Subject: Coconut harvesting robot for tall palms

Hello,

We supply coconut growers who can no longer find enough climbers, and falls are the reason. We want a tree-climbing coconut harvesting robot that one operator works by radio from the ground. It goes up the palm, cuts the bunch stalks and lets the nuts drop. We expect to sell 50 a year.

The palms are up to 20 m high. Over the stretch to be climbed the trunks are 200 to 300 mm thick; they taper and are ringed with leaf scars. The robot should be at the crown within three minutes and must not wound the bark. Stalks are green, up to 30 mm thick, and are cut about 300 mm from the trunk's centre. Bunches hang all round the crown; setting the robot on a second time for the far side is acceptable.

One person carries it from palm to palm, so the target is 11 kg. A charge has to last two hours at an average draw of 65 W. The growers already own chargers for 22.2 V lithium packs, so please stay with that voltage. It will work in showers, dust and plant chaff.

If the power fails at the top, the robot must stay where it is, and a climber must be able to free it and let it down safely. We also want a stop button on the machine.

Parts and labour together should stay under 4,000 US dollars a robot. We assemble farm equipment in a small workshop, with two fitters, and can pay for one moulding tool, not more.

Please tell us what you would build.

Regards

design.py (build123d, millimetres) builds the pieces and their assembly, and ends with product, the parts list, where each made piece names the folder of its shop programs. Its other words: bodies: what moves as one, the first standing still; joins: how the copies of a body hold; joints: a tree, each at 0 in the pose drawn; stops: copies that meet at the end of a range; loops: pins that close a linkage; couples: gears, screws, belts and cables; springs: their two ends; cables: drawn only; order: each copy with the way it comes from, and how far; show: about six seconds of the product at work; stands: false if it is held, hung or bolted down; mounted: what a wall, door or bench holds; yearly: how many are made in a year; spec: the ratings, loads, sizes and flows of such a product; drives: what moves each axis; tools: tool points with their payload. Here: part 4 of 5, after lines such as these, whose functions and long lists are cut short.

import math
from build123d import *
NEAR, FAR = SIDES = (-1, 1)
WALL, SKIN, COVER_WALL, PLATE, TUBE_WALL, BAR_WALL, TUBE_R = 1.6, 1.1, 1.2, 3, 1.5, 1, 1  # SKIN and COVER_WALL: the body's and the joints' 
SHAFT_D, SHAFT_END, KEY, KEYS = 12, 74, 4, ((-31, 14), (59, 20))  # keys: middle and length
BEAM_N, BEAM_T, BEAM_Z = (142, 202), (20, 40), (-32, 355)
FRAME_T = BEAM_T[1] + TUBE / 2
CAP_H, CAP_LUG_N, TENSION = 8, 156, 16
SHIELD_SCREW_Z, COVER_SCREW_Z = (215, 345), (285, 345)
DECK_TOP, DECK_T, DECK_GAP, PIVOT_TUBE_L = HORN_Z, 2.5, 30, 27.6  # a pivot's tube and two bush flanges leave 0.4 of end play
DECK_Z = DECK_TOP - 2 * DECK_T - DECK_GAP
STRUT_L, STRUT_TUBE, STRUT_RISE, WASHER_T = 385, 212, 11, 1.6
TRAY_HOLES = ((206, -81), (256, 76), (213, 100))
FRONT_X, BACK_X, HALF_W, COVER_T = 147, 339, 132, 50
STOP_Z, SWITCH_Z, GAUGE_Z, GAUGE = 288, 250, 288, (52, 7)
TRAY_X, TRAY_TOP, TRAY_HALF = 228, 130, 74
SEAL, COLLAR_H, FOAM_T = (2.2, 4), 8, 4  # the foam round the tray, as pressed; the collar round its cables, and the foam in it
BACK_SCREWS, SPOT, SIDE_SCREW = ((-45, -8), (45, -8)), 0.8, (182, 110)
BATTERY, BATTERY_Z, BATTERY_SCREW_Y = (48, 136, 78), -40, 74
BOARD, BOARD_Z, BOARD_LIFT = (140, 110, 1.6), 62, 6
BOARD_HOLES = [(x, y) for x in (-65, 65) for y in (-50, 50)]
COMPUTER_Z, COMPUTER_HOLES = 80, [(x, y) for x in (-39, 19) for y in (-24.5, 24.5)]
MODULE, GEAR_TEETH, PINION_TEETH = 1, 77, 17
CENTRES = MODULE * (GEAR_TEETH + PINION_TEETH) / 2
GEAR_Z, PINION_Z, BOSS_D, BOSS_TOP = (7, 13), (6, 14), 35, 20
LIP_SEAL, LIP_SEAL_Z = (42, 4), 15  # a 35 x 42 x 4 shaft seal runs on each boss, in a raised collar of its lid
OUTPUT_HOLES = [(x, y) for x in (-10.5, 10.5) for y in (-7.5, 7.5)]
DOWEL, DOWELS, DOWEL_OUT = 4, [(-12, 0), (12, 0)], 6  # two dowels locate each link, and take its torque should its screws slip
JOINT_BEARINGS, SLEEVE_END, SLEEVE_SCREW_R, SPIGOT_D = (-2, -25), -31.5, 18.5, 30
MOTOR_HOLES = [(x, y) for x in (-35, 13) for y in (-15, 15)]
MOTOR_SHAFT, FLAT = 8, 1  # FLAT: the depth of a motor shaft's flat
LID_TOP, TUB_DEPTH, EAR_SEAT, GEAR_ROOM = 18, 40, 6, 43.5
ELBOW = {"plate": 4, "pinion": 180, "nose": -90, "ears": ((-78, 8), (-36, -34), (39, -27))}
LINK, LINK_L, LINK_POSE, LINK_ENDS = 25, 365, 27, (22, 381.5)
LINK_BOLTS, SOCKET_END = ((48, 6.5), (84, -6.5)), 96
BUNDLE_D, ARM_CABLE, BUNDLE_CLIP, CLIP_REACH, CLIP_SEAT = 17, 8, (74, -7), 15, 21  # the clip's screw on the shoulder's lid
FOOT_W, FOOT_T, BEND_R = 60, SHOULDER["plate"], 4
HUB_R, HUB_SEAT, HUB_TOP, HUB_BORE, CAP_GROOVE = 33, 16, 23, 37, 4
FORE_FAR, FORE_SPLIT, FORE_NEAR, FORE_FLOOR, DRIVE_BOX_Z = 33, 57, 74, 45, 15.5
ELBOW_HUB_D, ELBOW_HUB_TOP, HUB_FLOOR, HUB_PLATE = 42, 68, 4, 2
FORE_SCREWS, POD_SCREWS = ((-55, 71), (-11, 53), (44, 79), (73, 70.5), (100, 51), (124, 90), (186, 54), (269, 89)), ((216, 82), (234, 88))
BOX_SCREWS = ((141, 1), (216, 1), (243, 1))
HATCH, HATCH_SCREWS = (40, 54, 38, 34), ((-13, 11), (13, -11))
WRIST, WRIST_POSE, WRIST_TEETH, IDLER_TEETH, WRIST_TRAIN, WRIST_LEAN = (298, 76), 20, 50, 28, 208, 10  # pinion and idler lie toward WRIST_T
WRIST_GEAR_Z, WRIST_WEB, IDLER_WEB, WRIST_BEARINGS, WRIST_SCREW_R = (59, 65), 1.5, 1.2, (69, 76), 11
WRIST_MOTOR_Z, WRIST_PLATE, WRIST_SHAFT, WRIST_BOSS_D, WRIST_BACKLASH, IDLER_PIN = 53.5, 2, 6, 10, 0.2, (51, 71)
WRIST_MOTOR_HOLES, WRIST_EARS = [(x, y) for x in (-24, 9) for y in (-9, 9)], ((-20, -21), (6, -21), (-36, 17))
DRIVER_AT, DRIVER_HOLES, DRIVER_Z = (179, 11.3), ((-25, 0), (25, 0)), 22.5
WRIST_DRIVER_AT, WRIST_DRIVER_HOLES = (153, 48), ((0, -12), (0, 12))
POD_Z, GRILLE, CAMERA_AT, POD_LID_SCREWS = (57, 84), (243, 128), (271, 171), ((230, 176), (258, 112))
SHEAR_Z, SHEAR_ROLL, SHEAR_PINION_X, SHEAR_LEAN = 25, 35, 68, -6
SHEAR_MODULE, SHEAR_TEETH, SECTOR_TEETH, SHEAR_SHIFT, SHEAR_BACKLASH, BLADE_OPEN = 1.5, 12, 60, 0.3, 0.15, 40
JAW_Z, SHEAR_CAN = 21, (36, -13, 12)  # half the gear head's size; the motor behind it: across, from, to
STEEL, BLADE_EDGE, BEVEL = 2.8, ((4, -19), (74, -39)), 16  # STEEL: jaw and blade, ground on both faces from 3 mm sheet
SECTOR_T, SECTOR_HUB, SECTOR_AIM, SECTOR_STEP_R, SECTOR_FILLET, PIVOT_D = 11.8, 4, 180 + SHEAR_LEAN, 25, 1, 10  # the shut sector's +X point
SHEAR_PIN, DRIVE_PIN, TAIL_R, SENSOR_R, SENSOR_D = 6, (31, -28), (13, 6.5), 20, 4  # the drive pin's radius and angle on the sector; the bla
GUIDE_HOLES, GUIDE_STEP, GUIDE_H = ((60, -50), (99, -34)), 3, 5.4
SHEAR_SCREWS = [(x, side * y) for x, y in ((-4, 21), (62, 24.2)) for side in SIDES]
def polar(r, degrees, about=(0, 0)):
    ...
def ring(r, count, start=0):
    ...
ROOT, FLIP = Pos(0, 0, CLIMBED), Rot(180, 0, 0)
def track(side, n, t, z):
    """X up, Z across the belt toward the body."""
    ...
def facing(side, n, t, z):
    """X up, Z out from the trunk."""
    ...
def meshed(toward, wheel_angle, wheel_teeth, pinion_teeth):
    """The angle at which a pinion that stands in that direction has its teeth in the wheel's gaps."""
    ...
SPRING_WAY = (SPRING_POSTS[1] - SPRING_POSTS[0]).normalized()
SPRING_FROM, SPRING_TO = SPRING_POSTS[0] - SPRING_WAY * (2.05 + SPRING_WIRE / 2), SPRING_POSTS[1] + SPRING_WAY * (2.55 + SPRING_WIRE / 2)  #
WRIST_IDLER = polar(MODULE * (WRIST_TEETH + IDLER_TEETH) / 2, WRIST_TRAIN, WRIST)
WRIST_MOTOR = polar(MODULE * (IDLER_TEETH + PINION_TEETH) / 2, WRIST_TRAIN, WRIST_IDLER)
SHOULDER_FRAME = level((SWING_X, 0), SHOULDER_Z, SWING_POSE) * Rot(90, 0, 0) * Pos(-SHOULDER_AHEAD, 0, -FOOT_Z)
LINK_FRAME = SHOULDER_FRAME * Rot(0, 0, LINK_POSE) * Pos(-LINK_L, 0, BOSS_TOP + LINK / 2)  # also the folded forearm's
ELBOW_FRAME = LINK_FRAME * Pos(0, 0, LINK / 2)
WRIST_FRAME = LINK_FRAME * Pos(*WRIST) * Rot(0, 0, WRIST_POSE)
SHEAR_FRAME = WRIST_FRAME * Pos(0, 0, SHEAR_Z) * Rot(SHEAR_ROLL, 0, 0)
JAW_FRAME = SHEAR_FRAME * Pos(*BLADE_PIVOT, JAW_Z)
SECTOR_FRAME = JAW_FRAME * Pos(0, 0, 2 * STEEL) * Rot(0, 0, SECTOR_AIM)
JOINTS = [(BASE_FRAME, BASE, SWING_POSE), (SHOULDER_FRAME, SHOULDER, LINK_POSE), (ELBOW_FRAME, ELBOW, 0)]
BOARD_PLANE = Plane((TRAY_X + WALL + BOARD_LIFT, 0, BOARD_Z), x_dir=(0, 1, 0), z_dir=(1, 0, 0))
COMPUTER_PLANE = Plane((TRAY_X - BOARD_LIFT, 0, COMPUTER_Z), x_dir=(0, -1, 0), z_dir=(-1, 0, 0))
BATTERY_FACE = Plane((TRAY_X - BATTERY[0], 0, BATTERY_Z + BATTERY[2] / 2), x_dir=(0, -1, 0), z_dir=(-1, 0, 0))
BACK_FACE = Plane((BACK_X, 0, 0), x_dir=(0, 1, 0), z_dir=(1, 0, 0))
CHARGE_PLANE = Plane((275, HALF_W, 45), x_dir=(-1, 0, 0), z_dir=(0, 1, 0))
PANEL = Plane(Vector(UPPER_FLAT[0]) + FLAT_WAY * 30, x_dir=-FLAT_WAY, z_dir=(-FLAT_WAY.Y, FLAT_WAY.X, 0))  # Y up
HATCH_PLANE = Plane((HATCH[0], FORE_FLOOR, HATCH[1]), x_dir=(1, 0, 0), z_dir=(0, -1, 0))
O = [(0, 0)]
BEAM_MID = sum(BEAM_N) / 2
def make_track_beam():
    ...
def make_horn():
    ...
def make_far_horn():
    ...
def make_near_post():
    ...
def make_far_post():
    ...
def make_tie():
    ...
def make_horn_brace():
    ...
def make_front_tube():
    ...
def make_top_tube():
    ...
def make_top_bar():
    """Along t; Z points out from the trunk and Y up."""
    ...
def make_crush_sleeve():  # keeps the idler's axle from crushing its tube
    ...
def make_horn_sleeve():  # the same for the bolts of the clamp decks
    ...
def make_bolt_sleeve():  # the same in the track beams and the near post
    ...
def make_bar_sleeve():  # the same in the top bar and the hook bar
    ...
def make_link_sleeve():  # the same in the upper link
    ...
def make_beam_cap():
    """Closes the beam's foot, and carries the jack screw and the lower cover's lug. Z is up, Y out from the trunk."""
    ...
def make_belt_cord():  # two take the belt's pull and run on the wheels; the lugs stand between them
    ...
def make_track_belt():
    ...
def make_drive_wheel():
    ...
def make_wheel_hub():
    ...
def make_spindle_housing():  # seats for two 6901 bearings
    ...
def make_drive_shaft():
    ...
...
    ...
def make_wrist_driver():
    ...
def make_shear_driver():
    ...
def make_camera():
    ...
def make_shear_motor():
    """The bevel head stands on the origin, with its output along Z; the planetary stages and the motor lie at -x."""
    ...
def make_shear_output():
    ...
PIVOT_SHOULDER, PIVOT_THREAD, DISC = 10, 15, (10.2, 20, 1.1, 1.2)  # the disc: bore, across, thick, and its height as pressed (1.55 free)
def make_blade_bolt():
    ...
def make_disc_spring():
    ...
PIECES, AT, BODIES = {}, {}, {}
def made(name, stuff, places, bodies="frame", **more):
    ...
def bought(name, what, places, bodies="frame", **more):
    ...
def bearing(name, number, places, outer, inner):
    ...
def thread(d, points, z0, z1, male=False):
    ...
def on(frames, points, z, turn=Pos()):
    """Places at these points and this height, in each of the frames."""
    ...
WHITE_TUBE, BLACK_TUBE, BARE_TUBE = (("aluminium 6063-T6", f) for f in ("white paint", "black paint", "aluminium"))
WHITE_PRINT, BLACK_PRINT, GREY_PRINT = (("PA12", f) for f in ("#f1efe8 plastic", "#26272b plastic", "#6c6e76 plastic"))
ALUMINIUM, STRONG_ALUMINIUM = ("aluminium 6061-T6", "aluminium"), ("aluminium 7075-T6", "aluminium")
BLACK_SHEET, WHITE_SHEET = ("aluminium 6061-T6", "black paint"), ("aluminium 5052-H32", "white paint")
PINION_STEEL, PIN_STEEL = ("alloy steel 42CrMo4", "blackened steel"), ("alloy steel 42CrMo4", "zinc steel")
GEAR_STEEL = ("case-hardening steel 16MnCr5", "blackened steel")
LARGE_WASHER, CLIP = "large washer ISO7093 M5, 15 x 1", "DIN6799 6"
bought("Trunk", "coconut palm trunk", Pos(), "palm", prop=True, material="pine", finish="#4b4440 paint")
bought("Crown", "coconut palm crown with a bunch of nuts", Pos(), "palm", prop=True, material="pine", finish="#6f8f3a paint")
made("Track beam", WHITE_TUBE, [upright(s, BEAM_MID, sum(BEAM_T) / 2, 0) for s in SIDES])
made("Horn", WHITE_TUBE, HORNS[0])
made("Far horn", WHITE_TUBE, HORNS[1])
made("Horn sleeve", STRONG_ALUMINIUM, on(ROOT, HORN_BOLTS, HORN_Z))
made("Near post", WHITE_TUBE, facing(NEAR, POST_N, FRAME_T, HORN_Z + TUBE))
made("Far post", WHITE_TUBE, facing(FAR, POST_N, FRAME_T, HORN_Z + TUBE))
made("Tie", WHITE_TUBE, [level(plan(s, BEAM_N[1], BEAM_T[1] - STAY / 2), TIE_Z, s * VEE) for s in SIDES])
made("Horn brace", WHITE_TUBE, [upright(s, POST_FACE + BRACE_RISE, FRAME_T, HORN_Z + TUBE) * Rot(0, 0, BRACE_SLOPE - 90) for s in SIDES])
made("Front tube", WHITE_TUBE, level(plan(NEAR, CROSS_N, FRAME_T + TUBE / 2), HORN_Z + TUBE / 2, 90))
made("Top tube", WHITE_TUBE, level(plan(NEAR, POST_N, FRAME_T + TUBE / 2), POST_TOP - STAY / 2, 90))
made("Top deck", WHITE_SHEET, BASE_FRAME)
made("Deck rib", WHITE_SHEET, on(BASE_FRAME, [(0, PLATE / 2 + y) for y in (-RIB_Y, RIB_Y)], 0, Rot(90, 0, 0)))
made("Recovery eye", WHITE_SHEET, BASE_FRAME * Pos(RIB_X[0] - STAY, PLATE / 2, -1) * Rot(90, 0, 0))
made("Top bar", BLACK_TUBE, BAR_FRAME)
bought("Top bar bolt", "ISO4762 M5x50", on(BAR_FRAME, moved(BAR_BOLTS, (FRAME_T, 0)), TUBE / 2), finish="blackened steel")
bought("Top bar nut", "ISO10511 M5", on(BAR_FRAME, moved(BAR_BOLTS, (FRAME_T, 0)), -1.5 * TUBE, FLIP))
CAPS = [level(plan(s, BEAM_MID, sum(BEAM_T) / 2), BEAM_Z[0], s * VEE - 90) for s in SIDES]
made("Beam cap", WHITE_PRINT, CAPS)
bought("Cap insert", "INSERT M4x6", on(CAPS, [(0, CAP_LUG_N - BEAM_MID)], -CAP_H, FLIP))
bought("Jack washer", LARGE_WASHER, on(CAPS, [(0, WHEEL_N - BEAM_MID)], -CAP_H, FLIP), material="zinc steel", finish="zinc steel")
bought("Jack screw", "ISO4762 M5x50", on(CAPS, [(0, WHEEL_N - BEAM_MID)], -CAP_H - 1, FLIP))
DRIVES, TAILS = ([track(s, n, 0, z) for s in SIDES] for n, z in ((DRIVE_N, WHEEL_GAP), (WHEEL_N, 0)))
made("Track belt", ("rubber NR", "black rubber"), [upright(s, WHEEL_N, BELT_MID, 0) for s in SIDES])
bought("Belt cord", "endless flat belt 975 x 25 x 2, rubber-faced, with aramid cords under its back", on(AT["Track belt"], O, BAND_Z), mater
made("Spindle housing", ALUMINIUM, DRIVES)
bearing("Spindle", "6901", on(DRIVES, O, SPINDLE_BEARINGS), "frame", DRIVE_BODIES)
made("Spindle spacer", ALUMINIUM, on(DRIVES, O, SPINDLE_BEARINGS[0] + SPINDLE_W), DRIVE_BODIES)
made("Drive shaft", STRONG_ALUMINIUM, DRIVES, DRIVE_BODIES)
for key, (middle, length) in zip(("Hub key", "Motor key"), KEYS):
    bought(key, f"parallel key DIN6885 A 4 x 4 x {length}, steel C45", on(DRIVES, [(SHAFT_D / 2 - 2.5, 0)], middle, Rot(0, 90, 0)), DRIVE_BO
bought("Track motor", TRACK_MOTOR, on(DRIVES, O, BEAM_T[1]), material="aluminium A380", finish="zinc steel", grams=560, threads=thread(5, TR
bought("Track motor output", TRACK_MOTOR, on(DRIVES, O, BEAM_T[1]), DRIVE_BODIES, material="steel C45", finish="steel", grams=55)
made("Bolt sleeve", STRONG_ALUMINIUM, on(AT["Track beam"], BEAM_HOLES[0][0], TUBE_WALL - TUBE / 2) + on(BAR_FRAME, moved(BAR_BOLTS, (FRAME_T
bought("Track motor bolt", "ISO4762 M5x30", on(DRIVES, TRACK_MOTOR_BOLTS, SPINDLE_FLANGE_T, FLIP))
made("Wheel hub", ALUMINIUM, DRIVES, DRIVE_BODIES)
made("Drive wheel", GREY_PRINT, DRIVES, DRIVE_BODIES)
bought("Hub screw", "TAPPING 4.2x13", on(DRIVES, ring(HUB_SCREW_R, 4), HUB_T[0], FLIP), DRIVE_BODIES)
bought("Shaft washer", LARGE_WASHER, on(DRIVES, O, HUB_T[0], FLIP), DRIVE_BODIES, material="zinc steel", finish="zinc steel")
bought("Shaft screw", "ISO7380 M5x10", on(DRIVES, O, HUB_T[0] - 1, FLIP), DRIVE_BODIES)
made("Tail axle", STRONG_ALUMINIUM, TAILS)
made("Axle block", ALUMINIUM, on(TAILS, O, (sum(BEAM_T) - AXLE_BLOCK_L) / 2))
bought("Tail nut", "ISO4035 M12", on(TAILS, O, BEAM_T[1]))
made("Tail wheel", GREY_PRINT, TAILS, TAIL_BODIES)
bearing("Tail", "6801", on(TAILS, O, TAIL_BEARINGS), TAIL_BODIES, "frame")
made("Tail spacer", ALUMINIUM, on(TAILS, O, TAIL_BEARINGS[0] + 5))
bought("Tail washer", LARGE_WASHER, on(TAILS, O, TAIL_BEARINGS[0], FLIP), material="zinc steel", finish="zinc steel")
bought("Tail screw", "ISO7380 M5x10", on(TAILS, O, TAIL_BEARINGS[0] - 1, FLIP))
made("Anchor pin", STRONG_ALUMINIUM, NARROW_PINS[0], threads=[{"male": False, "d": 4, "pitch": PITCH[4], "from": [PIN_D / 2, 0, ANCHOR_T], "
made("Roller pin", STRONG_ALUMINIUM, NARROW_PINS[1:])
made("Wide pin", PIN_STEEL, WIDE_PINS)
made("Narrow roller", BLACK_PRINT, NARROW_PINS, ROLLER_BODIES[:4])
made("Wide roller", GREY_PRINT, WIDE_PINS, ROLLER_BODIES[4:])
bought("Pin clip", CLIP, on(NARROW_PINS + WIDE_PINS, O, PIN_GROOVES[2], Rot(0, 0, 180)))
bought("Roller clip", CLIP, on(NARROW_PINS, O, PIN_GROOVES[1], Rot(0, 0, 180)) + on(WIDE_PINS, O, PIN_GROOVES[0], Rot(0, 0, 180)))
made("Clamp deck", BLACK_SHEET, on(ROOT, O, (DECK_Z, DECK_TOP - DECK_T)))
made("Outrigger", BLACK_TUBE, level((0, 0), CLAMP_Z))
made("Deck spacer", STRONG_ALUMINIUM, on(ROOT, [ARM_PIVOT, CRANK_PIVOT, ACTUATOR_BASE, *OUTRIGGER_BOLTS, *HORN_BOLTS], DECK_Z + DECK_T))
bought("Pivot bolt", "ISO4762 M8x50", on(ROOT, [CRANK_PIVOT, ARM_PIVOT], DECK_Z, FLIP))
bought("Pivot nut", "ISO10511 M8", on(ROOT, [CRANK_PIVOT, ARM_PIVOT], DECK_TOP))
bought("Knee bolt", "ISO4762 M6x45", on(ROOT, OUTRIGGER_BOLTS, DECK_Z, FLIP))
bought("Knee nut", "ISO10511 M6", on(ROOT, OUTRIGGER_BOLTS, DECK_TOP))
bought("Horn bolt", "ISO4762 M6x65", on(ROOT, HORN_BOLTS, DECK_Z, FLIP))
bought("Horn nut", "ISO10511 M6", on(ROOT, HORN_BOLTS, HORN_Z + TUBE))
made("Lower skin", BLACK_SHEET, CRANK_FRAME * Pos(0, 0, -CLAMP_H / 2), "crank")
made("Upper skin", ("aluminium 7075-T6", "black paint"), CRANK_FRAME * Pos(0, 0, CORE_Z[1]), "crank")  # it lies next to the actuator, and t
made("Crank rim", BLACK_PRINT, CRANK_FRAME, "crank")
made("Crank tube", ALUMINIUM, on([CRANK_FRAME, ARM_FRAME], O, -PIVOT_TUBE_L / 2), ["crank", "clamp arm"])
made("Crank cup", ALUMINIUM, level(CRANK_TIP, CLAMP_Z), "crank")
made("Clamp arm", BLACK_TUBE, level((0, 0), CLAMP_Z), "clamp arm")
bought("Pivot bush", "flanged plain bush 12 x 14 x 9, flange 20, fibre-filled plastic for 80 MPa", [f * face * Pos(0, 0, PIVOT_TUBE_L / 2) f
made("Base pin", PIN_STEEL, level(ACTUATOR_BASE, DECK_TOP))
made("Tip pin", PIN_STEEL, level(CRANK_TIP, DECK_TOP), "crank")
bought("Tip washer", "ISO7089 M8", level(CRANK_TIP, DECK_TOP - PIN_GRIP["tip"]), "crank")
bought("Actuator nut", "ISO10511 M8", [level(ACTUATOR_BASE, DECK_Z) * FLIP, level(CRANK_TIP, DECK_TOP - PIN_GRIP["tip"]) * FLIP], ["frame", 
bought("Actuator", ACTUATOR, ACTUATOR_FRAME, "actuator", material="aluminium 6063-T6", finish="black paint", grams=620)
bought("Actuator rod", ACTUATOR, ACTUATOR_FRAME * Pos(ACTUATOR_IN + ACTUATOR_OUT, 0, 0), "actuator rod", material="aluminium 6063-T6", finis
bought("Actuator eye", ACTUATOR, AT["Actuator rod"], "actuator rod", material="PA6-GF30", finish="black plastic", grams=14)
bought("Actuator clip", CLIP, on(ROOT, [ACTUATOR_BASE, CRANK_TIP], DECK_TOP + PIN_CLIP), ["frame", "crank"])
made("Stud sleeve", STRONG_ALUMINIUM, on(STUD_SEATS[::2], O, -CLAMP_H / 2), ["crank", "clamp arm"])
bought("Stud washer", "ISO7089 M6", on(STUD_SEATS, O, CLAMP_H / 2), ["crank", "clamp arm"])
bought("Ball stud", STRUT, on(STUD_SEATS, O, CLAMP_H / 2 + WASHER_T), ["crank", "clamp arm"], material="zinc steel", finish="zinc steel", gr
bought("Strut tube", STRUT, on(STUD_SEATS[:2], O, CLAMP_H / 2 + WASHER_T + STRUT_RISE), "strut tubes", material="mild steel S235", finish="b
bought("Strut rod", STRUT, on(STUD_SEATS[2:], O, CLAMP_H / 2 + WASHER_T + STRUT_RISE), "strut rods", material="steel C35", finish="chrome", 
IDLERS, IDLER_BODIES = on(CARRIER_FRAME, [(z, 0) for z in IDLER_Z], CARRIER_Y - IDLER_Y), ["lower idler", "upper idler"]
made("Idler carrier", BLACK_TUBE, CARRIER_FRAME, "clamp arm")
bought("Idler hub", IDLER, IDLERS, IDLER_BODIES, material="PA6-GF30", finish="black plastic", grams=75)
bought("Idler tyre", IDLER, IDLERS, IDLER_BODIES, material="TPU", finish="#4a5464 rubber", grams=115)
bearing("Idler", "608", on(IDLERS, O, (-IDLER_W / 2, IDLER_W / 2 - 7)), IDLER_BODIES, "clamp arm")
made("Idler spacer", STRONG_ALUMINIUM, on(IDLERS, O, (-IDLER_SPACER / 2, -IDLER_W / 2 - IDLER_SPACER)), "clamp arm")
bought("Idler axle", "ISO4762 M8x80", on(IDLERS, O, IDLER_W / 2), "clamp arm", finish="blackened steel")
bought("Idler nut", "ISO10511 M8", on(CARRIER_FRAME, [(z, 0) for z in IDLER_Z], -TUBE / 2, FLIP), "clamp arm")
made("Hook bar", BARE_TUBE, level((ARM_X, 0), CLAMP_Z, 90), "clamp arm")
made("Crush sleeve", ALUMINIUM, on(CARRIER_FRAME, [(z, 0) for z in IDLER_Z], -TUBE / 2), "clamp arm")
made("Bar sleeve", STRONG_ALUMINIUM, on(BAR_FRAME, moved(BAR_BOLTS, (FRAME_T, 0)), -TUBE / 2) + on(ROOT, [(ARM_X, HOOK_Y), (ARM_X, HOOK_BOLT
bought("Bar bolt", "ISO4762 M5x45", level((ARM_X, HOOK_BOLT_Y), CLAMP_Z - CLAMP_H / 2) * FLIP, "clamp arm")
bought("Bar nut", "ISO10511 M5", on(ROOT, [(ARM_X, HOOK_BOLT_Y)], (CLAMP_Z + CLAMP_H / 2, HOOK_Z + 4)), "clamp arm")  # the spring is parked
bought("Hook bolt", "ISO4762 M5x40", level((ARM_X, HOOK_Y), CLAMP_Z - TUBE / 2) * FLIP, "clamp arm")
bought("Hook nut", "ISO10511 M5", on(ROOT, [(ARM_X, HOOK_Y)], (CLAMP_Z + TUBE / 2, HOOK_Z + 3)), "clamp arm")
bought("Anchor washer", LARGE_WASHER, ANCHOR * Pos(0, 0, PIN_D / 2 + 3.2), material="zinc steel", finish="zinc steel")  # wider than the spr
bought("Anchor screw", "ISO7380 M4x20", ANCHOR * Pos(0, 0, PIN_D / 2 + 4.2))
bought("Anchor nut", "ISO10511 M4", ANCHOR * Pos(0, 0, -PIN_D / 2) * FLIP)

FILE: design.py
# The spring is taut on every trunk from 180 mm up, and takes no set with the clamp wide open. On a foot over 260 mm it would lie on the bark: there its hook is lifted off
# the anchor screw and hung on the bar bolt, so that it rides taut along the hook bar, clear of tracks and trunk; the struts alone give the grip.
made("Spring", ("spring steel", "zinc steel"), Plane(SPRING_FROM, x_dir=SPRING_WAY.cross(Vector(0, 0, 1)), z_dir=SPRING_WAY).location)

# covers and electrics
BOARD_FRAME, COMPUTER_FRAME, BATTERY_FRAME, BACK_FRAME, PANEL_FRAME = (ROOT * p.location for p in (BOARD_PLANE, COMPUTER_PLANE, BATTERY_FACE, BACK_FACE, PANEL))
BATTERY_SCREWS = [(-BATTERY_SCREW_Y, 0), (BATTERY_SCREW_Y, 0)]
COVER_SEATS = on(BACK_FRAME, BACK_SCREWS, -SPOT) + [track(s, SIDE_SCREW[0], COVER_T, SIDE_SCREW[1]) * FLIP for s in SIDES]
STOP_BUTTON = "latching mushroom stop button for a 16 mm hole, two opening contacts"
made("Shield", WHITE_PRINT, ROOT)
bought("Shield screw", "TAPPING 3.5x9.5", [facing(s, BEAM_N[0] - SKIN, sum(BEAM_T) / 2, z) * FLIP for s in SIDES for z in SHIELD_SCREW_Z])
made("Tray", WHITE_PRINT, ROOT)
bought("Tray seal", "self-adhesive EPDM foam tape 4 x 3, pressed to 2.2", ROOT, material="foam", finish="black rubber")
made("Cable seal", ("foam", "black rubber"), on(ROOT, O, (TRAY_TOP, TRAY_TOP + FOAM_T)))
bought("Tray bolt", "ISO4762 M4x25", on(ROOT, TRAY_HOLES, TRAY_TOP - WALL, FLIP))
bought("Tray nut", "CLINCH M4", on(ROOT, TRAY_HOLES, DECK_Z + DECK_T))
bought("Tray insert", "INSERT M4x6", on(COVER_SEATS, O, -SKIN) + on(BATTERY_FRAME, BATTERY_SCREWS, 0))
bought("Battery", "lithium-ion battery pack 22.2 V 10 Ah, 30 A, with protection board, thermistor and charge port", BATTERY_FRAME, material="PVC", finish="#2456a8 plastic", grams=950)
made("Battery bar", WHITE_PRINT, BATTERY_FRAME)
bought("Battery screw", "ISO7380 M4x8", on(BATTERY_FRAME, BATTERY_SCREWS, PLATE))
made("Main board", ("FR4", "green plastic"), BOARD_FRAME)
bought("Board screw", "TAPPING 2.9x6.5", on(BOARD_FRAME, BOARD_HOLES, BOARD[2]))  # short, so that they end before the battery
bought("Computer", "single-board vision computer 85 x 56 with radio link, 5 V 8 W", COMPUTER_FRAME, material="FR4", finish="green plastic", grams=60)
bought("Computer screw", "TAPPING 2.2x6.5", on(COMPUTER_FRAME, COMPUTER_HOLES, 1.6))
made("Lower cover", WHITE_PRINT, ROOT)
CHARGE_FRAME, CHARGE_SOCKET = ROOT * CHARGE_PLANE.location, "DC charge socket 30 V 5 A with dust cap, for a 12 mm hole"
bought("Charge socket", CHARGE_SOCKET, CHARGE_FRAME, material="PA6", finish="black plastic", grams=5, threads=[{"male": True, "d": 12, "pitch": 1, "from": [0, 0, 0], "to": [0, 0, -9]}])
bought("Charge nut", CHARGE_SOCKET, CHARGE_FRAME * Pos(0, 0, -SKIN) * FLIP, material="PA6", finish="black plastic", grams=1, threads=[{"male": False, "d": 12, "pitch": 1, "from": [0, 0, 0], "to": [0, 0, 2.5]}])
bought("Cover screw", "ISO7380 M4x8", COVER_SEATS)
bought("Lug screw", "ISO7380 M4x12", on(CAPS, [(0, CAP_LUG_N - BEAM_MID)], -CAP_H - 6, FLIP))
made("Upper cover", WHITE_PRINT, ROOT)
bought("Post screw", "TAPPING 3.5x9.5", [facing(s, POST_FACE + SKIN, FRAME_T, z) for s in SIDES for z in COVER_SCREW_Z])
bought("Stop button", STOP_BUTTON, PANEL_FRAME * Pos(0, STOP_Z), material="PA6", finish="red plastic", grams=15, threads=[{"male": True, "d": 16, "pitch": 1, "from": [0, 0, 0], "to": [0, 0, -9.5]}])
bought("Stop nut", STOP_BUTTON, PANEL_FRAME * Pos(0, STOP_Z, -SKIN) * FLIP, material="PA6", finish="black plastic", grams=2, threads=[{"male": False, "d": 16, "pitch": 1, "from": [0, 0, 0], "to": [0, 0, 3]}])
bought("Main switch", "SWITCH rocker", PANEL_FRAME * Pos(0, SWITCH_Z))
bought("Charge gauge", "charge gauge for six lithium cells, 24 V, bar of ten lamps", BACK_FRAME * Pos(0, GAUGE_Z), material="PC", finish="grey plastic", grams=8)

# the three drives of the arm
FIXED, TURNING, PINIONS = ["frame", "turret", "upper link"], ["turret", "upper link", "forearm"], ["swing pinion", "shoulder pinion", "elbow pinion"]
SLEEVES = [f * Rot(0, 0, j["pinion"]) for f, j, _ in JOINTS]
GEARS = [f * Rot(0, 0, angle) for f, _, angle in JOINTS]
MOTORS = [f * Pos(*polar(CENTRES, j["pinion"])) * Rot(0, 0, j["nose"]) for f, j, _ in JOINTS]
ROTORS = [f * Pos(*polar(CENTRES, j["pinion"])) * Rot(0, 0, meshed(j["pinion"], angle, GEAR_TEETH, PINION_TEETH)) for f, j, angle in JOINTS]
made("Joint sleeve", ALUMINIUM, SLEEVES, FIXED)
bought("Sleeve screw", "ISO7380 M3x10", [p for f, (_, j, _) in zip(SLEEVES, JOINTS) for p in on(f, ring(SLEEVE_SCREW_R, 4, 45), j["plate"])], FIXED)
bearing("Joint", "6803", on(GEARS, O, JOINT_BEARINGS), FIXED, TURNING)
made("Joint spacer", ALUMINIUM, on(GEARS, O, JOINT_BEARINGS[1] + 5), TURNING)
made("Joint gear", PINION_STEEL, GEARS[::2], TURNING[::2], threads=thread(8, O, *MAGNET_SPAN))
made("Shoulder gear", PINION_STEEL, GEARS[1], TURNING[1], threads=thread(8, O, *MAGNET_SPAN))
GEAR_COPIES = ["Joint gear-1", "Shoulder gear-1", "Joint gear-2"]
bought("Joint dowel", "ISO2338 4x12", on(GEARS[::2], DOWELS, BOSS_TOP + DOWEL_OUT - 12), TURNING[::2])
made("Magnet screw", STRONG_ALUMINIUM, on(GEARS, O, JOINT_BEARINGS[1]), TURNING, threads=thread(8, O, MAGNET_RELIEF[2], MAGNET_SHANK, True))
bought("Magnet", "MAGNET 6x3, diametrically magnetised", on(GEARS, O, JOINT_BEARINGS[1] - MAGNET_HEAD), TURNING, material="NdFeB", finish="chrome", grams=0.6)
bought("Encoder", "magnetic angle encoder board 3.3 V, absolute, 12 bit, varnished", on(SLEEVES, O, SLEEVE_END), FIXED, material="FR4", finish="green plastic", grams=4)
bought("Encoder screw", "ISO7380 M3x6", on(SLEEVES, ENCODER_HOLES, SLEEVE_END - 1.6, FLIP), FIXED)
for k, (axis, rating) in enumerate((("Swing", "30 rpm, 1.8"), ("Shoulder", "10 rpm, 4"), ("Elbow", "30 rpm, 1.8"))):
    motor = f"self-locking worm gear motor 24 V {rating} N m, with 8 mm D shaft"
    bought(f"{axis} motor", motor, MOTORS[k], FIXED[k], material="zinc", finish="zinc steel", grams=390, threads=thread(4, MOTOR_HOLES, 0, -6))
    bought(f"{axis} motor shaft", motor, ROTORS[k], PINIONS[k], material="steel C45", finish="steel", grams=18.7)
bought("Motor screw", "ISO7380 M4x8", [p for f, (_, j, _) in zip(MOTORS, JOINTS) for p in on(f, MOTOR_HOLES, j["plate"])], FIXED)
made("Joint pinion", PINION_STEEL, ROTORS, PINIONS)
for (frame, joint, _), axis, body in zip(JOINTS, ("Base", "Shoulder", "Elbow"), FIXED):
    made(f"{axis} lid", WHITE_PRINT, frame, body)
    made(f"{axis} tub", WHITE_PRINT, frame, body)
bought("Joint seal", "shaft seal 35 x 42 x 4, NBR, one lip", on([f for f, _, _ in JOINTS], O, LIP_SEAL_Z), FIXED, material="rubber NBR", finish="black rubber")
bought("Lid screw", "TAPPING 2.9x16", [p for f, j, _ in JOINTS for p in on(f, j["ears"], EAR_SEAT)], FIXED)

# arm
made("Shoulder bracket", WHITE_SHEET, SHOULDER_FRAME, "turret")
bought("Foot screw", "ISO4762 M4x12", on(GEARS[0], OUTPUT_HOLES, BOSS_TOP + FOOT_T), "turret")
made("Upper link", BLACK_TUBE, LINK_FRAME, "upper link")
made("Link sleeve", ALUMINIUM, on(LINK_FRAME, LINK_BOLTS, -LINK / 2), "upper link")
made("Link block", ALUMINIUM, LINK_FRAME * Pos(LINK_L, 0, 0), "upper link")
bought("Link dowel", "ISO2338 4x16", on(AT["Link block"], DOWELS, -LINK / 2 - DOWEL_OUT), "upper link")
bought("Side grommet", "nylon snap-in cable grommet for a 19 mm hole", [LINK_FRAME * Pos(x, side * LINK / 2, 0) * Rot(-90 * side, 0, 0) for x, side in zip((LINK_EXIT, LINK_ENTRY), SIDES)], "upper link", material="PA6", finish="black plastic")
made("Link hub", WHITE_PRINT, LINK_FRAME * Pos(LINK_L, 0, 0), "upper link")
bought("Link screw", "ISO4762 M4x35", on(AT["Link hub"], OUTPUT_HOLES, LINK / 2), "upper link")
bought("Dome screw", "TAPPING 3.5x6.5", on(AT["Link hub"], O, HUB_SEAT), "upper link")
ELBOW_CONNECTOR, ELBOW_SOCKET = "latching wire-to-wire connector, 18 poles of 5 A, 3 mm pitch", LINK_FRAME * Pos(-40, 64, FORE_FAR + WALL)
CLIP_FRAME = SHOULDER_FRAME * Pos(*BUNDLE_CLIP, CLIP_SEAT) * Rot(0, 0, 180)
bought("Bundle clip", "rubber-lined aluminium P-clip for a 17 mm bundle, 12 wide", CLIP_FRAME, "turret", material="aluminium 5052-H32", finish="black rubber")
bought("Clip screw", "TAPPING 4.2x13", CLIP_FRAME * Pos(0, 0, 1.6), "turret", finish="blackened steel")
made("Elbow plate", ALUMINIUM, ELBOW_FRAME, "upper link")
bought("Elbow bolt", "ISO7380 M4x35", on(ELBOW_FRAME, LINK_BOLTS, ELBOW["plate"]), "upper link")
bought("Elbow nut", "ISO10511 M4", on(ELBOW_FRAME, LINK_BOLTS, -LINK, FLIP), "upper link")
made("Forearm body", WHITE_PRINT, LINK_FRAME, "forearm")
made("Forearm shell", WHITE_PRINT, LINK_FRAME, "forearm")
made("Hub plate", ALUMINIUM, ELBOW_FRAME * Pos(0, 0, BOSS_TOP + HUB_FLOOR), "forearm")
bought("Forearm hub screw", "ISO7380 M4x14", on(AT["Hub plate"], OUTPUT_HOLES, HUB_PLATE), "forearm")
bought("Elbow socket", ELBOW_CONNECTOR, ELBOW_SOCKET, "forearm", material="PA6", finish="black plastic", grams=4)
bought("Elbow plug", ELBOW_CONNECTOR, ELBOW_SOCKET, "forearm", material="PA6", finish="black plastic", grams=3)
made("Root lid", WHITE_PRINT, LINK_FRAME, "forearm")
made("Wrist shroud", WHITE_PRINT, LINK_FRAME, "forearm")
made("Hub cap", WHITE_PRINT, [LINK_FRAME * Pos(LINK_L, 0, HUB_TOP), LINK_FRAME * Pos(0, 0, ELBOW_HUB_TOP)], ["upper link", "forearm"])
bought("Shell screw", "TAPPING 2.9x13", on(LINK_FRAME, FORE_SCREWS, FORE_NEAR - 4), "forearm")
bought("Box screw", "TAPPING 2.2x6.5", on(LINK_FRAME, BOX_SCREWS, FORE_SPLIT + WALL), "forearm")
made("Hatch", WHITE_PRINT, LINK_FRAME * HATCH_PLANE.location, "forearm")
bought("Hatch screw", "TAPPING 2.2x6.5", on(AT["Hatch"], HATCH_SCREWS, WALL), "forearm")
made("Camera pod", WHITE_PRINT, LINK_FRAME, "forearm")
made("Pod lid", WHITE_PRINT, LINK_FRAME, "forearm")
bought("Pod screw", "TAPPING 2.9x19", on(LINK_FRAME, POD_SCREWS, FORE_NEAR + PLATE), "forearm")
bought("Pod lid screw", "TAPPING 2.2x9.5", on(LINK_FRAME, POD_LID_SCREWS, POD_Z[0], FLIP), "forearm")
bought("Camera", "camera module 1080p, USB, 5 V 1 W", LINK_FRAME * Pos(*CAMERA_AT, POD_MIDDLE), "forearm", material="ABS", finish="black plastic", grams=12)
WRIST_DRIVE, WRIST_MOTOR_FRAME = "self-locking worm gear motor 24 V 25 rpm, 0.8 N m, with Hall encoder and 6 mm D shaft", LINK_FRAME * Pos(*WRIST_MOTOR, WRIST_MOTOR_Z) * Rot(0, 0, WRIST_LEAN)
IDLER_ANGLE = meshed(WRIST_TRAIN, WRIST_POSE, WRIST_TEETH, IDLER_TEETH)
WRIST_ROTOR = LINK_FRAME * Pos(*WRIST_MOTOR) * Rot(0, 0, meshed(WRIST_TRAIN, IDLER_ANGLE, IDLER_TEETH, PINION_TEETH))
bought("Wrist motor", WRIST_DRIVE, WRIST_MOTOR_FRAME, "forearm", material="zinc", finish="zinc steel", grams=155, threads=thread(3, WRIST_MOTOR_HOLES, 0, -6))
bought("Wrist motor shaft", WRIST_DRIVE, WRIST_ROTOR * Pos(0, 0, WRIST_MOTOR_Z), "wrist pinion", material="steel C45", finish="steel", grams=7)
made("Wrist plate", ALUMINIUM, WRIST_MOTOR_FRAME, "forearm")
bought("Wrist motor screw", "ISO7380 M3x6", on(WRIST_MOTOR_FRAME, WRIST_MOTOR_HOLES, WRIST_PLATE), "forearm")
bought("Plate screw", "TAPPING 2.9x9.5", on(WRIST_MOTOR_FRAME, WRIST_EARS, WRIST_PLATE), "forearm")
made("Wrist pinion", PINION_STEEL, WRIST_ROTOR, "wrist pinion")
made("Wrist idler", PINION_STEEL, LINK_FRAME * Pos(*WRIST_IDLER) * Rot(0, 0, IDLER_ANGLE), "wrist idler")
bought("Idler pin", "hardened dowel pin ISO 8734 4 x 20", LINK_FRAME * Pos(*WRIST_IDLER, IDLER_PIN[0]), "forearm", material="bearing steel 100Cr6", finish="steel")
bought("Shear driver", "potted brushless motor driver 24 V 15 A with Hall inputs, home and enable inputs, current limit and serial line", LINK_FRAME * Pos(*DRIVER_AT, DRIVER_Z), "forearm", material="FR4", finish="blue plastic", grams=28)
bought("Wrist driver", "varnished DC motor driver 24 V 2 A with encoder and enable inputs, current limit and serial line", LINK_FRAME * Pos(*WRIST_DRIVER_AT, DRIVER_Z), "forearm", material="FR4", finish="blue plastic", grams=5)
bought("Driver screw", "TAPPING 2.2x6.5", on(AT["Shear driver"], DRIVER_HOLES, 1.6) + on(AT["Wrist driver"], WRIST_DRIVER_HOLES, 1.6), "forearm")
for name, d, (x, z) in zip(("Shear grommet", "Camera grommet"), (5, 4), TOP_CABLES):
    bought(name, f"sealing grommet for an 8 mm hole and a {d} mm cable", LINK_FRAME * Pos(x, TOP_SEAT, z) * Rot(-90, 0, 0), "forearm", material="rubber EPDM", finish="black rubber")

# wrist and shear
SHEAR_MOTOR, SHEAR_AXLE = "brushless planetary gear motor size 42 with bevel head, 24 V 150 W, 50 rpm, 17 N m short-time and 26 peak, hollow 12 mm output on needle bearings for 5 kN, with Hall sensors", SHEAR_FRAME * Pos(SHEAR_PINION_X, 0, 0)
SHEAR_ROTOR = SHEAR_AXLE * Rot(0, 0, meshed(SECTOR_AIM, SECTOR_AIM, SECTOR_TEETH, SHEAR_TEETH))
made("Wrist gear", PINION_STEEL, WRIST_FRAME, "shear")
bearing("Wrist", "6801", on(WRIST_FRAME, O, WRIST_BEARINGS), "forearm", "shear")
made("Wrist spacer", ALUMINIUM, on(WRIST_FRAME, O, WRIST_BEARINGS[0] + 5), "shear")
bought("Wrist washer", LARGE_WASHER, on(WRIST_FRAME, O, WRIST_BEARINGS[1] + 5), "shear", material="zinc steel", finish="zinc steel")
bought("Wrist screw", "ISO7380 M5x10", on(WRIST_FRAME, O, WRIST_BEARINGS[1] + 6), "shear")
made("Wrist cap", WHITE_PRINT, WRIST_FRAME, "forearm")
bought("Pad screw", "TAPPING 2.9x9.5", on(WRIST_FRAME, WRIST_HOLES, WRIST_GEAR_Z[1]), "shear")
made("Shear top", WHITE_PRINT, SHEAR_FRAME, "shear")
made("Shear back", WHITE_PRINT, SHEAR_FRAME, "shear")
bought("Shear screw", "TAPPING 2.2x13", on(SHEAR_FRAME, SHEAR_SCREWS, -5, FLIP), "shear")

bought("Shear motor", SHEAR_MOTOR, SHEAR_AXLE, "shear", material="steel C45", finish="zinc steel", grams=600, threads=thread(4, SHEAR_MOTOR_HOLES, JAW_Z, JAW_Z - 9))
bought("Shear motor shaft", SHEAR_MOTOR, SHEAR_ROTOR, "shear pinion", material="steel C45", finish="steel", grams=42)
made("Shear pinion", GEAR_STEEL, SHEAR_ROTOR, "shear pinion")
bought("Pinion key", PIECES["Motor key"]["bought"], on(SHEAR_ROTOR, [(SHAFT_D / 2 - 2.5, 0)], SHANK_KEY[0], Rot(0, 90, 0)), "shear pinion", material="steel C45", finish="steel")
made("Jaw", ("stainless steel 420", "stainless steel"), JAW_FRAME, "shear")
bought("Jaw dowel", "ISO2338 4x8", on(SHEAR_AXLE, SHEAR_DOWEL, JAW_Z + STEEL - 8), "shear")
bought("Jaw screw", "ISO7380 M4x10", on(SHEAR_AXLE, SHEAR_MOTOR_HOLES, JAW_Z + STEEL), "shear")
made("Blade", ("stainless steel 420", "blackened steel"), JAW_FRAME * Pos(0, 0, STEEL), "blade")
made("Sector", GEAR_STEEL, SECTOR_FRAME, "blade")
bought("Drive pin", "hardened dowel pin ISO 8734 6 x 14", on(SECTOR_FRAME, SECTOR_HOLES[1][0], 0.1 - STEEL), "blade", material="bearing steel 100Cr6", finish="steel")
bought("Stop pin", "hardened dowel pin ISO 8734 6 x 6", on(JAW_FRAME, STOPS, 2 * STEEL - 6.3), "shear", material="bearing steel 100Cr6", finish="steel")
bought("Blade magnet", "MAGNET 4x2", on(JAW_FRAME, [MAGNET_AT], STEEL + 0.3), "blade")
bought("Blade sensor", "Hall switch 5 V in a 4 x 12 sleeve", on(JAW_FRAME, [SENSOR_AT], STEEL - 0.2), "shear", material="PA6", finish="black plastic", grams=1)
bought("Blade bolt", "low-head shoulder screw 10 x 10, M8, hardened", SECTOR_FRAME * Pos(0, 0, SECTOR_HUB), "shear", material="alloy steel 42CrMo4", finish="blackened steel",
       threads=thread(8, O, -PIVOT_SHOULDER, -PIVOT_SHOULDER - PIVOT_THREAD, True))
bought("Blade spring", "disc spring DIN 2093 A 20, 20 x 10.2 x 1.1", JAW_FRAME * FLIP, "shear", material="spring steel", finish="blackened steel")
bought("Blade washer", "ISO7089 M8", JAW_FRAME * FLIP * Pos(0, 0, DISC[3]), "shear")
bought("Blade nut", "ISO10511 M8", JAW_FRAME * FLIP * Pos(0, 0, DISC[3] + WASHER_T), "shear")
made("Jaw guide", ALUMINIUM, JAW_FRAME * Pos(0, 0, STEEL), "shear")
bought("Guide screw", "ISO7380 M3x8", on(JAW_FRAME, GUIDE_HOLES, 0, FLIP), "shear")


def placed(name, piece=None):
    """The copies of a piece; a standard part is modelled from its name."""
    piece = piece or make_standard(PIECES[name]["bought"])
    return [place * piece for place in AT[name]]


if __name__ == "__main__":
    assembly = Compound(children=[
        *placed("Trunk", make_trunk()),  # Trunk
        *placed("Crown", make_crown()),  # Crown
        *placed("Track beam", make_track_beam()),  # Track beam
        *placed("Horn", make_horn()),  # Horn
        *placed("Far horn", make_far_horn()),  # Far horn
        *placed("Horn sleeve", make_horn_sleeve()),  # Horn sleeve
        *placed("Near post", make_near_post()),  # Near post
        *placed("Far post", make_far_post()),  # Far post
        *placed("Tie", make_tie()),  # Tie
        *placed("Horn brace", make_horn_brace()),  # Horn brace
        *placed("Front tube", make_front_tube()),  # Front tube
        *placed("Top tube", make_top_tube()),  # Top tube
        *placed("Top deck", make_top_deck()),  # Top deck
        *placed("Deck rib", make_deck_rib()),  # Deck rib
        *placed("Recovery eye", make_recovery_eye()),  # Recovery eye
        *placed("Top bar", make_top_bar()),  # Top bar
        *placed("Top bar bolt"),  # Top bar bolt
        *placed("Top bar nut"),  # Top bar nut
        *placed("Beam cap", make_beam_cap()),  # Beam cap
        *placed("Cap insert"),  # Cap insert
        *placed("Jack washer"),  # Jack washer
        *placed("Jack screw"),  # Jack screw
        *placed("Track belt", make_track_belt()),  # Track belt
        *placed("Belt cord", make_belt_cord()),  # Belt cord
        *placed("Spindle housing", make_spindle_housing()),  # Spindle housing
        *placed("Spindle bearing", make_outer_ring("6901")),  # Spindle bearing
        *placed("Spindle inner ring", make_inner_ring("6901")),  # Spindle inner ring
        *placed("Spindle spacer", make_spindle_spacer()),  # Spindle spacer
        *placed("Drive shaft", make_drive_shaft()),  # Drive shaft
        *placed("Hub key", make_key(KEYS[0][1])),  # Hub key
        *placed("Motor key", make_key(KEYS[1][1])),  # Motor key
        *placed("Track motor", make_track_motor()),  # Track motor
        *placed("Track motor output", make_track_motor_output()),  # Track motor output
        *placed("Bolt sleeve", make_bolt_sleeve()),  # Bolt sleeve
        *placed("Track motor bolt"),  # Track motor bolt
        *placed("Wheel hub", make_wheel_hub()),  # Wheel hub
        *placed("Drive wheel", make_drive_wheel()),  # Drive wheel
        *placed("Hub screw"),  # Hub screw
        *placed("Shaft washer"),  # Shaft washer
        *placed("Shaft screw"),  # Shaft screw
        *placed("Tail axle", make_tail_axle()),  # Tail axle
        *placed("Axle block", make_axle_block()),  # Axle block
        *placed("Tail nut"),  # Tail nut
        *placed("Tail wheel", make_tail_wheel()),  # Tail wheel
        *placed("Tail bearing", make_outer_ring("6801")),  # Tail bearing
        *placed("Tail inner ring", make_inner_ring("6801")),  # Tail inner ring
        *placed("Tail spacer", make_tail_spacer()),  # Tail spacer
        *placed("Tail washer"),  # Tail washer
        *placed("Tail screw"),  # Tail screw
        *placed("Anchor pin", make_anchor_pin()),  # Anchor pin
        *placed("Roller pin", make_roller_pin()),  # Roller pin
        *placed("Wide pin", make_wide_pin()),  # Wide pin
        *placed("Narrow roller", make_narrow_roller()),  # Narrow roller
        *placed("Wide roller", make_wide_roller()),  # Wide roller
        *placed("Pin clip", make_clip()),  # Pin clip
        *placed("Roller clip", make_clip()),  # Roller clip
        *placed("Clamp deck", make_clamp_deck()),  # Clamp deck
        *placed("Outrigger", make_outrigger()),  # Outrigger
        *placed("Deck spacer", make_deck_spacer()),  # Deck spacer
        *placed("Pivot bolt"),  # Pivot bolt
        *placed("Pivot nut"),  # Pivot nut
        *placed("Knee bolt"),  # Knee bolt
        *placed("Knee nut"),  # Knee nut
        *placed("Horn bolt"),  # Horn bolt
        *placed("Horn nut"),  # Horn nut
        *placed("Lower skin", make_lower_skin()),  # Lower skin
        *placed("Upper skin", make_upper_skin()),  # Upper skin
        *placed("Crank rim", make_crank_rim()),  # Crank rim
        *placed("Crank tube", make_crank_tube()),  # Crank tube
        *placed("Crank cup", make_crank_cup()),  # Crank cup
        *placed("Clamp arm", make_clamp_arm()),  # Clamp arm
        *placed("Pivot bush", make_bush()),  # Pivot bush
        *placed("Base pin", make_base_pin()),  # Base pin
        *placed("Tip pin", make_tip_pin()),  # Tip pin
        *placed("Tip washer"),  # Tip washer
        *placed("Actuator nut"),  # Actuator nut
        *placed("Actuator", make_actuator()),  # Actuator
        *placed("Actuator rod", make_actuator_rod()),  # Actuator rod
        *placed("Actuator eye", make_actuator_eye()),  # Actuator eye
        *placed("Actuator clip", make_clip()),  # Actuator clip
        *placed("Stud sleeve", make_stud_sleeve()),  # Stud sleeve
        *placed("Stud washer"),  # Stud washer
        *placed("Ball stud", make_ball_stud()),  # Ball stud
        *placed("Strut tube", make_strut_tube()),  # Strut tube
        *placed("Strut rod", make_strut_rod()),  # Strut rod
        *placed("Idler carrier", make_idler_carrier()),  # Idler carrier
        *placed("Idler hub", make_idler_hub()),  # Idler hub
        *placed("Idler tyre", make_idler_tyre()),  # Idler tyre
        *placed("Idler bearing", make_outer_ring("608")),  # Idler bearing
        *placed("Idler inner ring", make_inner_ring("608")),  # Idler inner ring
        *placed("Idler spacer", make_idler_spacer()),  # Idler spacer
        *placed("Idler axle"),  # Idler axle
        *placed("Idler nut"),  # Idler nut
        *placed("Hook bar", make_hook_bar()),  # Hook bar
        *placed("Crush sleeve", make_crush_sleeve()),  # Crush sleeve
        *placed("Bar sleeve", make_bar_sleeve()),  # Bar sleeve
        *placed("Bar bolt"),  # Bar bolt
        *placed("Bar nut"),  # Bar nut
        *placed("Hook bolt"),  # Hook bolt
        *placed("Hook nut"),  # Hook nut
        *placed("Anchor washer"),  # Anchor washer
        *placed("Anchor screw"),  # Anchor screw
        *placed("Anchor nut"),  # Anchor nut
        *placed("Spring", make_spring()),  # Spring
        *placed("Shield", make_shield()),  # Shield
        *placed("Shield screw"),  # Shield screw
        *placed("Tray", make_tray()),  # Tray
        *placed("Tray seal", make_tray_seal()),  # Tray seal
        *placed("Cable seal", make_cable_seal()),  # Cable seal
        *placed("Tray bolt"),  # Tray bolt
        *placed("Tray nut"),  # Tray nut
        *placed("Tray insert"),  # Tray insert
        *placed("Battery", make_battery()),  # Battery
        *placed("Battery bar", make_battery_bar()),  # Battery bar
        *placed("Battery screw"),  # Battery screw
        *placed("Main board", make_main_board()),  # Main board
        *placed("Board screw"),  # Board screw
        *placed("Computer", make_computer()),  # Computer
        *placed("Computer screw"),  # Computer screw
        *placed("Lower cover", make_lower_cover()),  # Lower cover
        *placed("Charge socket", make_charge_socket()),  # Charge socket
        *placed("Charge nut", make_charge_nut()),  # Charge nut
        *placed("Cover screw"),  # Cover screw
        *placed("Lug screw"),  # Lug screw
        *placed("Upper cover", make_upper_cover()),  # Upper cover
        *placed("Post screw"),  # Post screw
        *placed("Stop button", make_stop_button()),  # Stop button
        *placed("Stop nut", make_stop_nut()),  # Stop nut
        *placed("Main switch", make_main_switch()),  # Main switch
        *placed("Charge gauge", make_gauge()),  # Charge gauge
        *placed("Joint sleeve", make_joint_sleeve()),  # Joint sleeve
        *placed("Sleeve screw"),  # Sleeve screw
        *placed("Joint bearing", make_outer_ring("6803")),  # Joint bearing
        *placed("Joint inner ring", make_inner_ring("6803")),  # Joint inner ring
        *placed("Joint spacer", make_joint_spacer()),  # Joint spacer
        *placed("Joint gear", make_joint_gear()),  # Joint gear
        *placed("Shoulder gear", make_shoulder_gear()),  # Shoulder gear
        *placed("Joint dowel"),  # Joint dowel
        *placed("Magnet screw", make_magnet_screw()),  # Magnet screw
        *placed("Magnet", make_magnet(6, 3)),  # Magnet
        *placed("Encoder", make_encoder()),  # Encoder
        *placed("Encoder screw"),  # Encoder screw
        *placed("Swing motor", make_joint_motor()),  # Swing motor
        *placed("Swing motor shaft", make_motor_shaft(MOTOR_SHAFT, -33, PINION_Z[0], 15)),  # Swing motor shaft
        *placed("Shoulder motor", make_joint_motor()),  # Shoulder motor
        *placed("Shoulder motor shaft", make_motor_shaft(MOTOR_SHAFT, -33, PINION_Z[0], 15)),  # Shoulder motor shaft
        *placed("Elbow motor", make_joint_motor()),  # Elbow motor
        *placed("Elbow motor shaft", make_motor_shaft(MOTOR_SHAFT, -33, PINION_Z[0], 15)),  # Elbow motor shaft
        *placed("Motor screw"),  # Motor screw
        *placed("Joint pinion", make_joint_pinion()),  # Joint pinion
        *placed("Base lid", make_base_lid()),  # Base lid
        *placed("Base tub", make_base_tub()),  # Base tub
        *placed("Shoulder lid", make_shoulder_lid()),  # Shoulder lid
        *placed("Shoulder tub", make_shoulder_tub()),  # Shoulder tub
        *placed("Elbow lid", make_elbow_lid()),  # Elbow lid
        *placed("Elbow tub", make_elbow_tub()),  # Elbow tub
        *placed("Joint seal", make_joint_seal()),  # Joint seal
        *placed("Lid screw"),  # Lid screw
        *placed("Shoulder bracket", make_shoulder_bracket()),  # Shoulder bracket
        *placed("Foot screw"),  # Foot screw
        *placed("Upper link", make_upper_link()),  # Upper link
        *placed("Link sleeve", make_link_sleeve()),  # Link sleeve
        *placed("Link block", make_link_block()),  # Link block
        *placed("Link dowel"),  # Link dowel
        *placed("Side grommet", make_side_grommet()),  # Side grommet
        *placed("Link hub", make_link_hub()),  # Link hub
        *placed("Link screw"),  # Link screw
        *placed("Dome screw"),  # Dome screw
        *placed("Bundle clip", make_bundle_clip()),  # Bundle clip
        *placed("Clip screw"),  # Clip screw
        *placed("Elbow plate", make_elbow_plate()),  # Elbow plate
        *placed("Elbow bolt"),  # Elbow bolt
        *placed("Elbow nut"),  # Elbow nut
        *placed("Forearm body", make_forearm_body()),  # Forearm body
        *placed("Forearm shell", make_forearm_shell()),  # Forearm shell
        *placed("Forearm hub screw"),  # Forearm hub screw
        *placed("Hub plate", make_hub_plate()),  # Hub plate
        *placed("Elbow socket", make_elbow_socket()),  # Elbow socket
        *placed("Elbow plug", make_elbow_plug()),  # Elbow plug
        *placed("Root lid", make_root_lid()),  # Root lid
        *placed("Wrist shroud", make_wrist_shroud()),  # Wrist shroud
        *placed("Hub cap", make_hub_cap()),  # Hub cap
        *placed("Shell screw"),  # Shell screw
        *placed("Box screw"),  # Box screw
        *placed("Hatch", make_hatch()),  # Hatch
        *placed("Hatch screw"),  # Hatch screw
        *placed("Camera pod", make_camera_pod()),  # Camera pod
        *placed("Pod lid", make_pod_lid()),  # Pod lid
        *placed("Pod screw"),  # Pod screw
        *placed("Pod lid screw"),  # Pod lid screw
        *placed("Camera", make_camera()),  # Camera
        *placed("Wrist motor", make_wrist_motor()),  # Wrist motor
        *placed("Wrist motor shaft", make_motor_shaft(WRIST_SHAFT, -20, 2, 14)),  # Wrist motor shaft
        *placed("Wrist plate", make_wrist_plate()),  # Wrist plate
        *placed("Wrist motor screw"),  # Wrist motor screw
        *placed("Plate screw"),  # Plate screw
        *placed("Wrist pinion", make_wrist_pinion()),  # Wrist pinion
        *placed("Wrist idler", make_wrist_idler()),  # Wrist idler
        *placed("Idler pin", make_dowel(DOWEL, IDLER_PIN[1] - IDLER_PIN[0])),  # Idler pin
        *placed("Shear grommet", make_top_grommet(5)),  # Shear grommet
        *placed("Camera grommet", make_top_grommet(4)),  # Camera grommet
        *placed("Wrist driver", make_wrist_driver()),  # Wrist driver
        *placed("Shear driver", make_shear_driver()),  # Shear driver
        *placed("Driver screw"),  # Driver screw
        *placed("Wrist gear", make_wrist_gear()),  # Wrist gear
        *placed("Wrist bearing", make_outer_ring("6801")),  # Wrist bearing
        *placed("Wrist inner ring", make_inner_ring("6801")),  # Wrist inner ring
        *placed("Wrist spacer", make_wrist_spacer()),  # Wrist spacer
        *placed("Wrist washer"),  # Wrist washer
        *placed("Wrist screw"),  # Wrist screw
        *placed("Wrist cap", make_wrist_cap()),  # Wrist cap
        *placed("Pad screw"),  # Pad screw
        *placed("Shear top", make_shear_top()),  # Shear top
        *placed("Shear back", make_shear_back()),  # Shear back
        *placed("Shear screw"),  # Shear screw
        *placed("Shear motor", make_shear_motor()),  # Shear motor
        *placed("Shear motor shaft", make_shear_output()),  # Shear motor shaft
        *placed("Pinion key", make_key(SHANK_KEY[1])),  # Pinion key
        *placed("Shear pinion", make_shear_pinion()),  # Shear pinion
        *placed("Jaw", make_jaw()),  # Jaw
        *placed("Jaw dowel"),  # Jaw dowel
        *placed("Jaw screw"),  # Jaw screw
        *placed("Blade", make_blade()),  # Blade
        *placed("Sector", make_sector()),  # Sector
        *placed("Drive pin", make_dowel(SHEAR_PIN, 14)),  # Drive pin
        *placed("Stop pin", make_dowel(SHEAR_PIN, 6)),  # Stop pin
        *placed("Blade magnet", make_magnet(SENSOR_D, 2)),  # Blade magnet
        *placed("Blade sensor", make_blade_sensor()),  # Blade sensor
        *placed("Blade bolt", make_blade_bolt()),  # Blade bolt
        *placed("Blade spring", make_disc_spring()),  # Blade spring
        *placed("Blade washer"),  # Blade washer
        *placed("Blade nut"),  # Blade nut
        *placed("Jaw guide", make_jaw_guide()),  # Jaw guide
        *placed("Guide screw"),  # Guide screw
    ])


# ---------------------------------------------------------------- order of assembly
X_WAY, Y_WAY, Z_WAY, BELOW = (1, 0, 0), (0, 1, 0), (0, 0, 1), (0, 0, -1)


def copies(name, k=0, of=1):
    """The copies of a piece, or the k-th of so many equal shares of them."""
    n = len(AT[name]) // of
    return [f"{name}-{i + 1}" for i in range(k * n, (k + 1) * n)]


def place_of(copy):
    name, _, number = copy.rpartition("-")
    return AT[name][int(number) - 1]


def point(frame, *xyz):
    return [round(v, 4) for v in (frame * Pos(*xyz)).position]


def way(frame, direction=Z_WAY):
    return [round(v, 6) for v in (frame * Pos(*direction)).position - frame.position]


def put(names, direction=Z_WAY, travel=70, frame=None):
    """Steps that bring copies in along an axis of their own, or of a frame; those that come the same way share a step."""
    steps = {}
    for copy in copies(names) if isinstance(names, str) else names:
        steps.setdefault(tuple(way(frame or place_of(copy), direction)), []).append(copy)
    return [{"put": same, "from": list(axis), "travel": travel} for axis, same in steps.items()]


def together(names, direction=Z_WAY, travel=70):
    """The parts of one bought unit, along an axis of the first."""
    return put(names, direction, travel, place_of(names[0]))


def pair(name, number, direction):
    return together([f"{name} bearing-{number}", f"{name} inner ring-{number}"], direction)


def group(name, steps, frame, direction=Z_WAY, travel=120):
    return [{"group": name, "steps": steps}, {"put": [f"@{name}"], "from": way(frame, direction), "travel": travel}]


def first(*names):
    return [{"put": list(names)}]


def track_steps(k):
    own = lambda name: copies(name, k, 2)
    spindle = (first(*own("Spindle housing")) + pair("Spindle", 2 * k + 1, BELOW) + put(own("Spindle spacer")) + pair("Spindle", 2 * k + 2, Z_WAY) + put(own("Drive shaft"))
               + put(own("Hub key") + own("Motor key"), travel=10))
    tail = first(*own("Tail wheel")) + pair("Tail", 2 * k + 1, BELOW) + put(own("Tail spacer")) + pair("Tail", 2 * k + 2, Z_WAY)
    # The belt, with its cords in it, is laid round the loose wheels; all go onto shaft, axle and pin together, with the jack screw slack.
    belted = (first(*own("Drive wheel")) + put(own("Wheel hub"), BELOW) + put(own("Hub screw")) + group(f"tail wheel {k + 1}", tail, TAILS[k], BELOW) + put(own("Wide roller"), BELOW)
              + [{"put": own(layer), "in_place": "wound"} for layer in ("Belt cord", "Track belt")])
    return (put(own("Track motor") + own("Track motor output"), X_WAY, 250, ROOT) + group(f"spindle {k + 1}", spindle, DRIVES[k], BELOW) + put(own("Track motor bolt"))
            + put(own("Axle block"), (-1, 0, 0), 50) + put(own("Tail axle"), BELOW) + put(own("Beam cap"), BELOW) + put(own("Cap insert")) + put(own("Jack washer")) + put(own("Jack screw")) + put(own("Tail nut"), travel=12)
            + group(f"track {k + 1}", belted, DRIVES[k], BELOW) + put(own("Shaft washer")) + put(own("Shaft screw")) + put(own("Tail washer")) + put(own("Tail screw")))


def joint_steps(k, axis):
    own = lambda name: copies(name, k, 3)
    wheel = put([GEAR_COPIES[k]]) if axis == "Shoulder" else group(f"{axis.lower()} gear", first(GEAR_COPIES[k]) + put(copies("Joint dowel", k // 2, 2)), GEARS[k], travel=70)
    return (put(own("Joint sleeve"), BELOW, 40) + put(own("Sleeve screw")) + pair("Joint", 2 * k + 2, BELOW) + put(own("Joint spacer")) + pair("Joint", 2 * k + 1, Z_WAY)
            + together([f"{axis} motor-1", f"{axis} motor shaft-1"], BELOW, 20) + put(own("Motor screw")) + wheel + put(own("Joint pinion"))
            + put(own("Magnet screw"), BELOW, 30) + put(own("Magnet"), BELOW, 20) + put(own("Encoder"), BELOW, 20) + put(own("Encoder screw"), travel=20))


def cover_steps(k, name):
    return put(f"{name} tub", BELOW, 45) + put(f"{name} lid") + put(copies("Lid screw", k, 3)) + put(copies("Joint seal", k, 3), travel=15)


PINS, HORN_COPIES = copies("Anchor pin") + copies("Roller pin") + copies("Wide pin"), ["Horn-1", "Far horn-1"]
BEAM_SLEEVES, POST_SLEEVES = copies("Bolt sleeve")[:8], copies("Bolt sleeve")[8:]
FRAME_STEPS = (first("Horn-1") + put("Front tube", X_WAY) + put("Far horn", Y_WAY, frame=ROOT)
               + [step for k in (0, 1) for step in put(copies("Track beam", k, 2), BELOW, frame=DRIVES[k])] + put("Near post", X_WAY) + put("Far post", X_WAY) + put("Tie") + put("Horn brace", frame=ROOT)
               + put("Top tube") + put("Top deck") + put("Deck rib", BELOW, 20, ROOT) + put("Recovery eye", BELOW, 35, ROOT) + put("Horn sleeve", BELOW, 25) + put("Bolt sleeve", travel=25))
CLAMP_STEPS = (first("Clamp deck-1") + put("Tray nut") + put("Outrigger") + put(copies("Deck spacer")[1:])
               + group("crank", first("Lower skin-1") + put("Crank rim") + put("Crank cup") + put(["Crank tube-1"]) + put("Upper skin") + put(copies("Pivot bush", 0, 2)) + put(["Stud sleeve-1"]) + put("Tip pin") + put("Tip washer", BELOW) + put(["Actuator nut-2"]), ROOT)
               + put(["Clamp deck-2"]) + put(["Pivot bolt-1"]) + put(["Pivot nut-1"]) + put("Knee bolt") + put("Knee nut") + put("Base pin") + put(["Actuator nut-1"])
               + put(copies("Stud washer", 0, 2)) + put(copies("Ball stud", 0, 2)) + together(["Actuator-1", "Actuator rod-1", "Actuator eye-1"]) + put("Actuator clip", (-1, 0, 0), 15))
TRAY_STEPS = (first("Tray-1") + [{"put": ["Tray seal-1"], "in_place": "wound"}] + put(["Cable seal-1"]) + put(["Cable seal-2"]) + put("Tray insert") + put("Main board") + put("Board screw") + put("Computer") + put("Computer screw") + put("Battery") + put("Battery bar") + put("Battery screw"))
IDLER_STEPS = [step for k in (0, 1) for step in group(f"idler {k + 1}", first(f"Idler hub-{k + 1}", f"Idler tyre-{k + 1}") + pair("Idler", 2 * k + 1, BELOW) + put([f"Idler spacer-{2 * k + 1}"]) + pair("Idler", 2 * k + 2, Z_WAY)
                                                      + put([f"Idler axle-{k + 1}"], travel=90) + put([f"Idler spacer-{2 * k + 2}"], BELOW), IDLERS[k])] + put("Idler nut")
CLAMP_ARM_STEPS = (first("Clamp arm-1") + put("Idler carrier", (-1, 0, 0), frame=ROOT) + put(["Crank tube-2"]) + put(copies("Pivot bush", 1, 2)) + put(["Deck spacer-1"]) + put(["Stud sleeve-2"]) + put(copies("Stud washer", 1, 2)) + put(copies("Ball stud", 1, 2))
                   + put("Crush sleeve", BELOW, 25)
                   + group("hook bar", first("Hook bar-1") + put(copies("Bar sleeve", 1, 2), travel=25), ROOT, (0, -1, 0)) + put("Bar bolt", travel=50) + put(["Bar nut-1"]) + put(["Bar nut-2"]) + put("Hook bolt") + put(["Hook nut-1"]) + IDLER_STEPS)
PANEL_STEPS = first("Upper cover-1") + put("Stop button") + put("Stop nut", travel=40) + put("Main switch") + put("Charge gauge", BELOW, 20)
SHEAR_STEPS = (first("Shear motor-1", "Shear motor shaft-1") + put("Shear top") + group("jaw", first("Jaw-1") + put("Jaw dowel", BELOW) + put("Stop pin") + put("Blade sensor", BELOW), JAW_FRAME) + put("Jaw screw")
               + group("pinion shaft", first("Shear pinion-1") + put("Pinion key", travel=10), JAW_FRAME) + put("Blade") + put("Blade magnet") + group("sector", first("Sector-1") + put("Drive pin", BELOW), JAW_FRAME)
               + put("Blade bolt") + put("Blade spring") + put("Blade washer") + put("Blade nut") + put("Jaw guide") + put("Guide screw") + put("Shear back", BELOW) + put("Shear screw"))
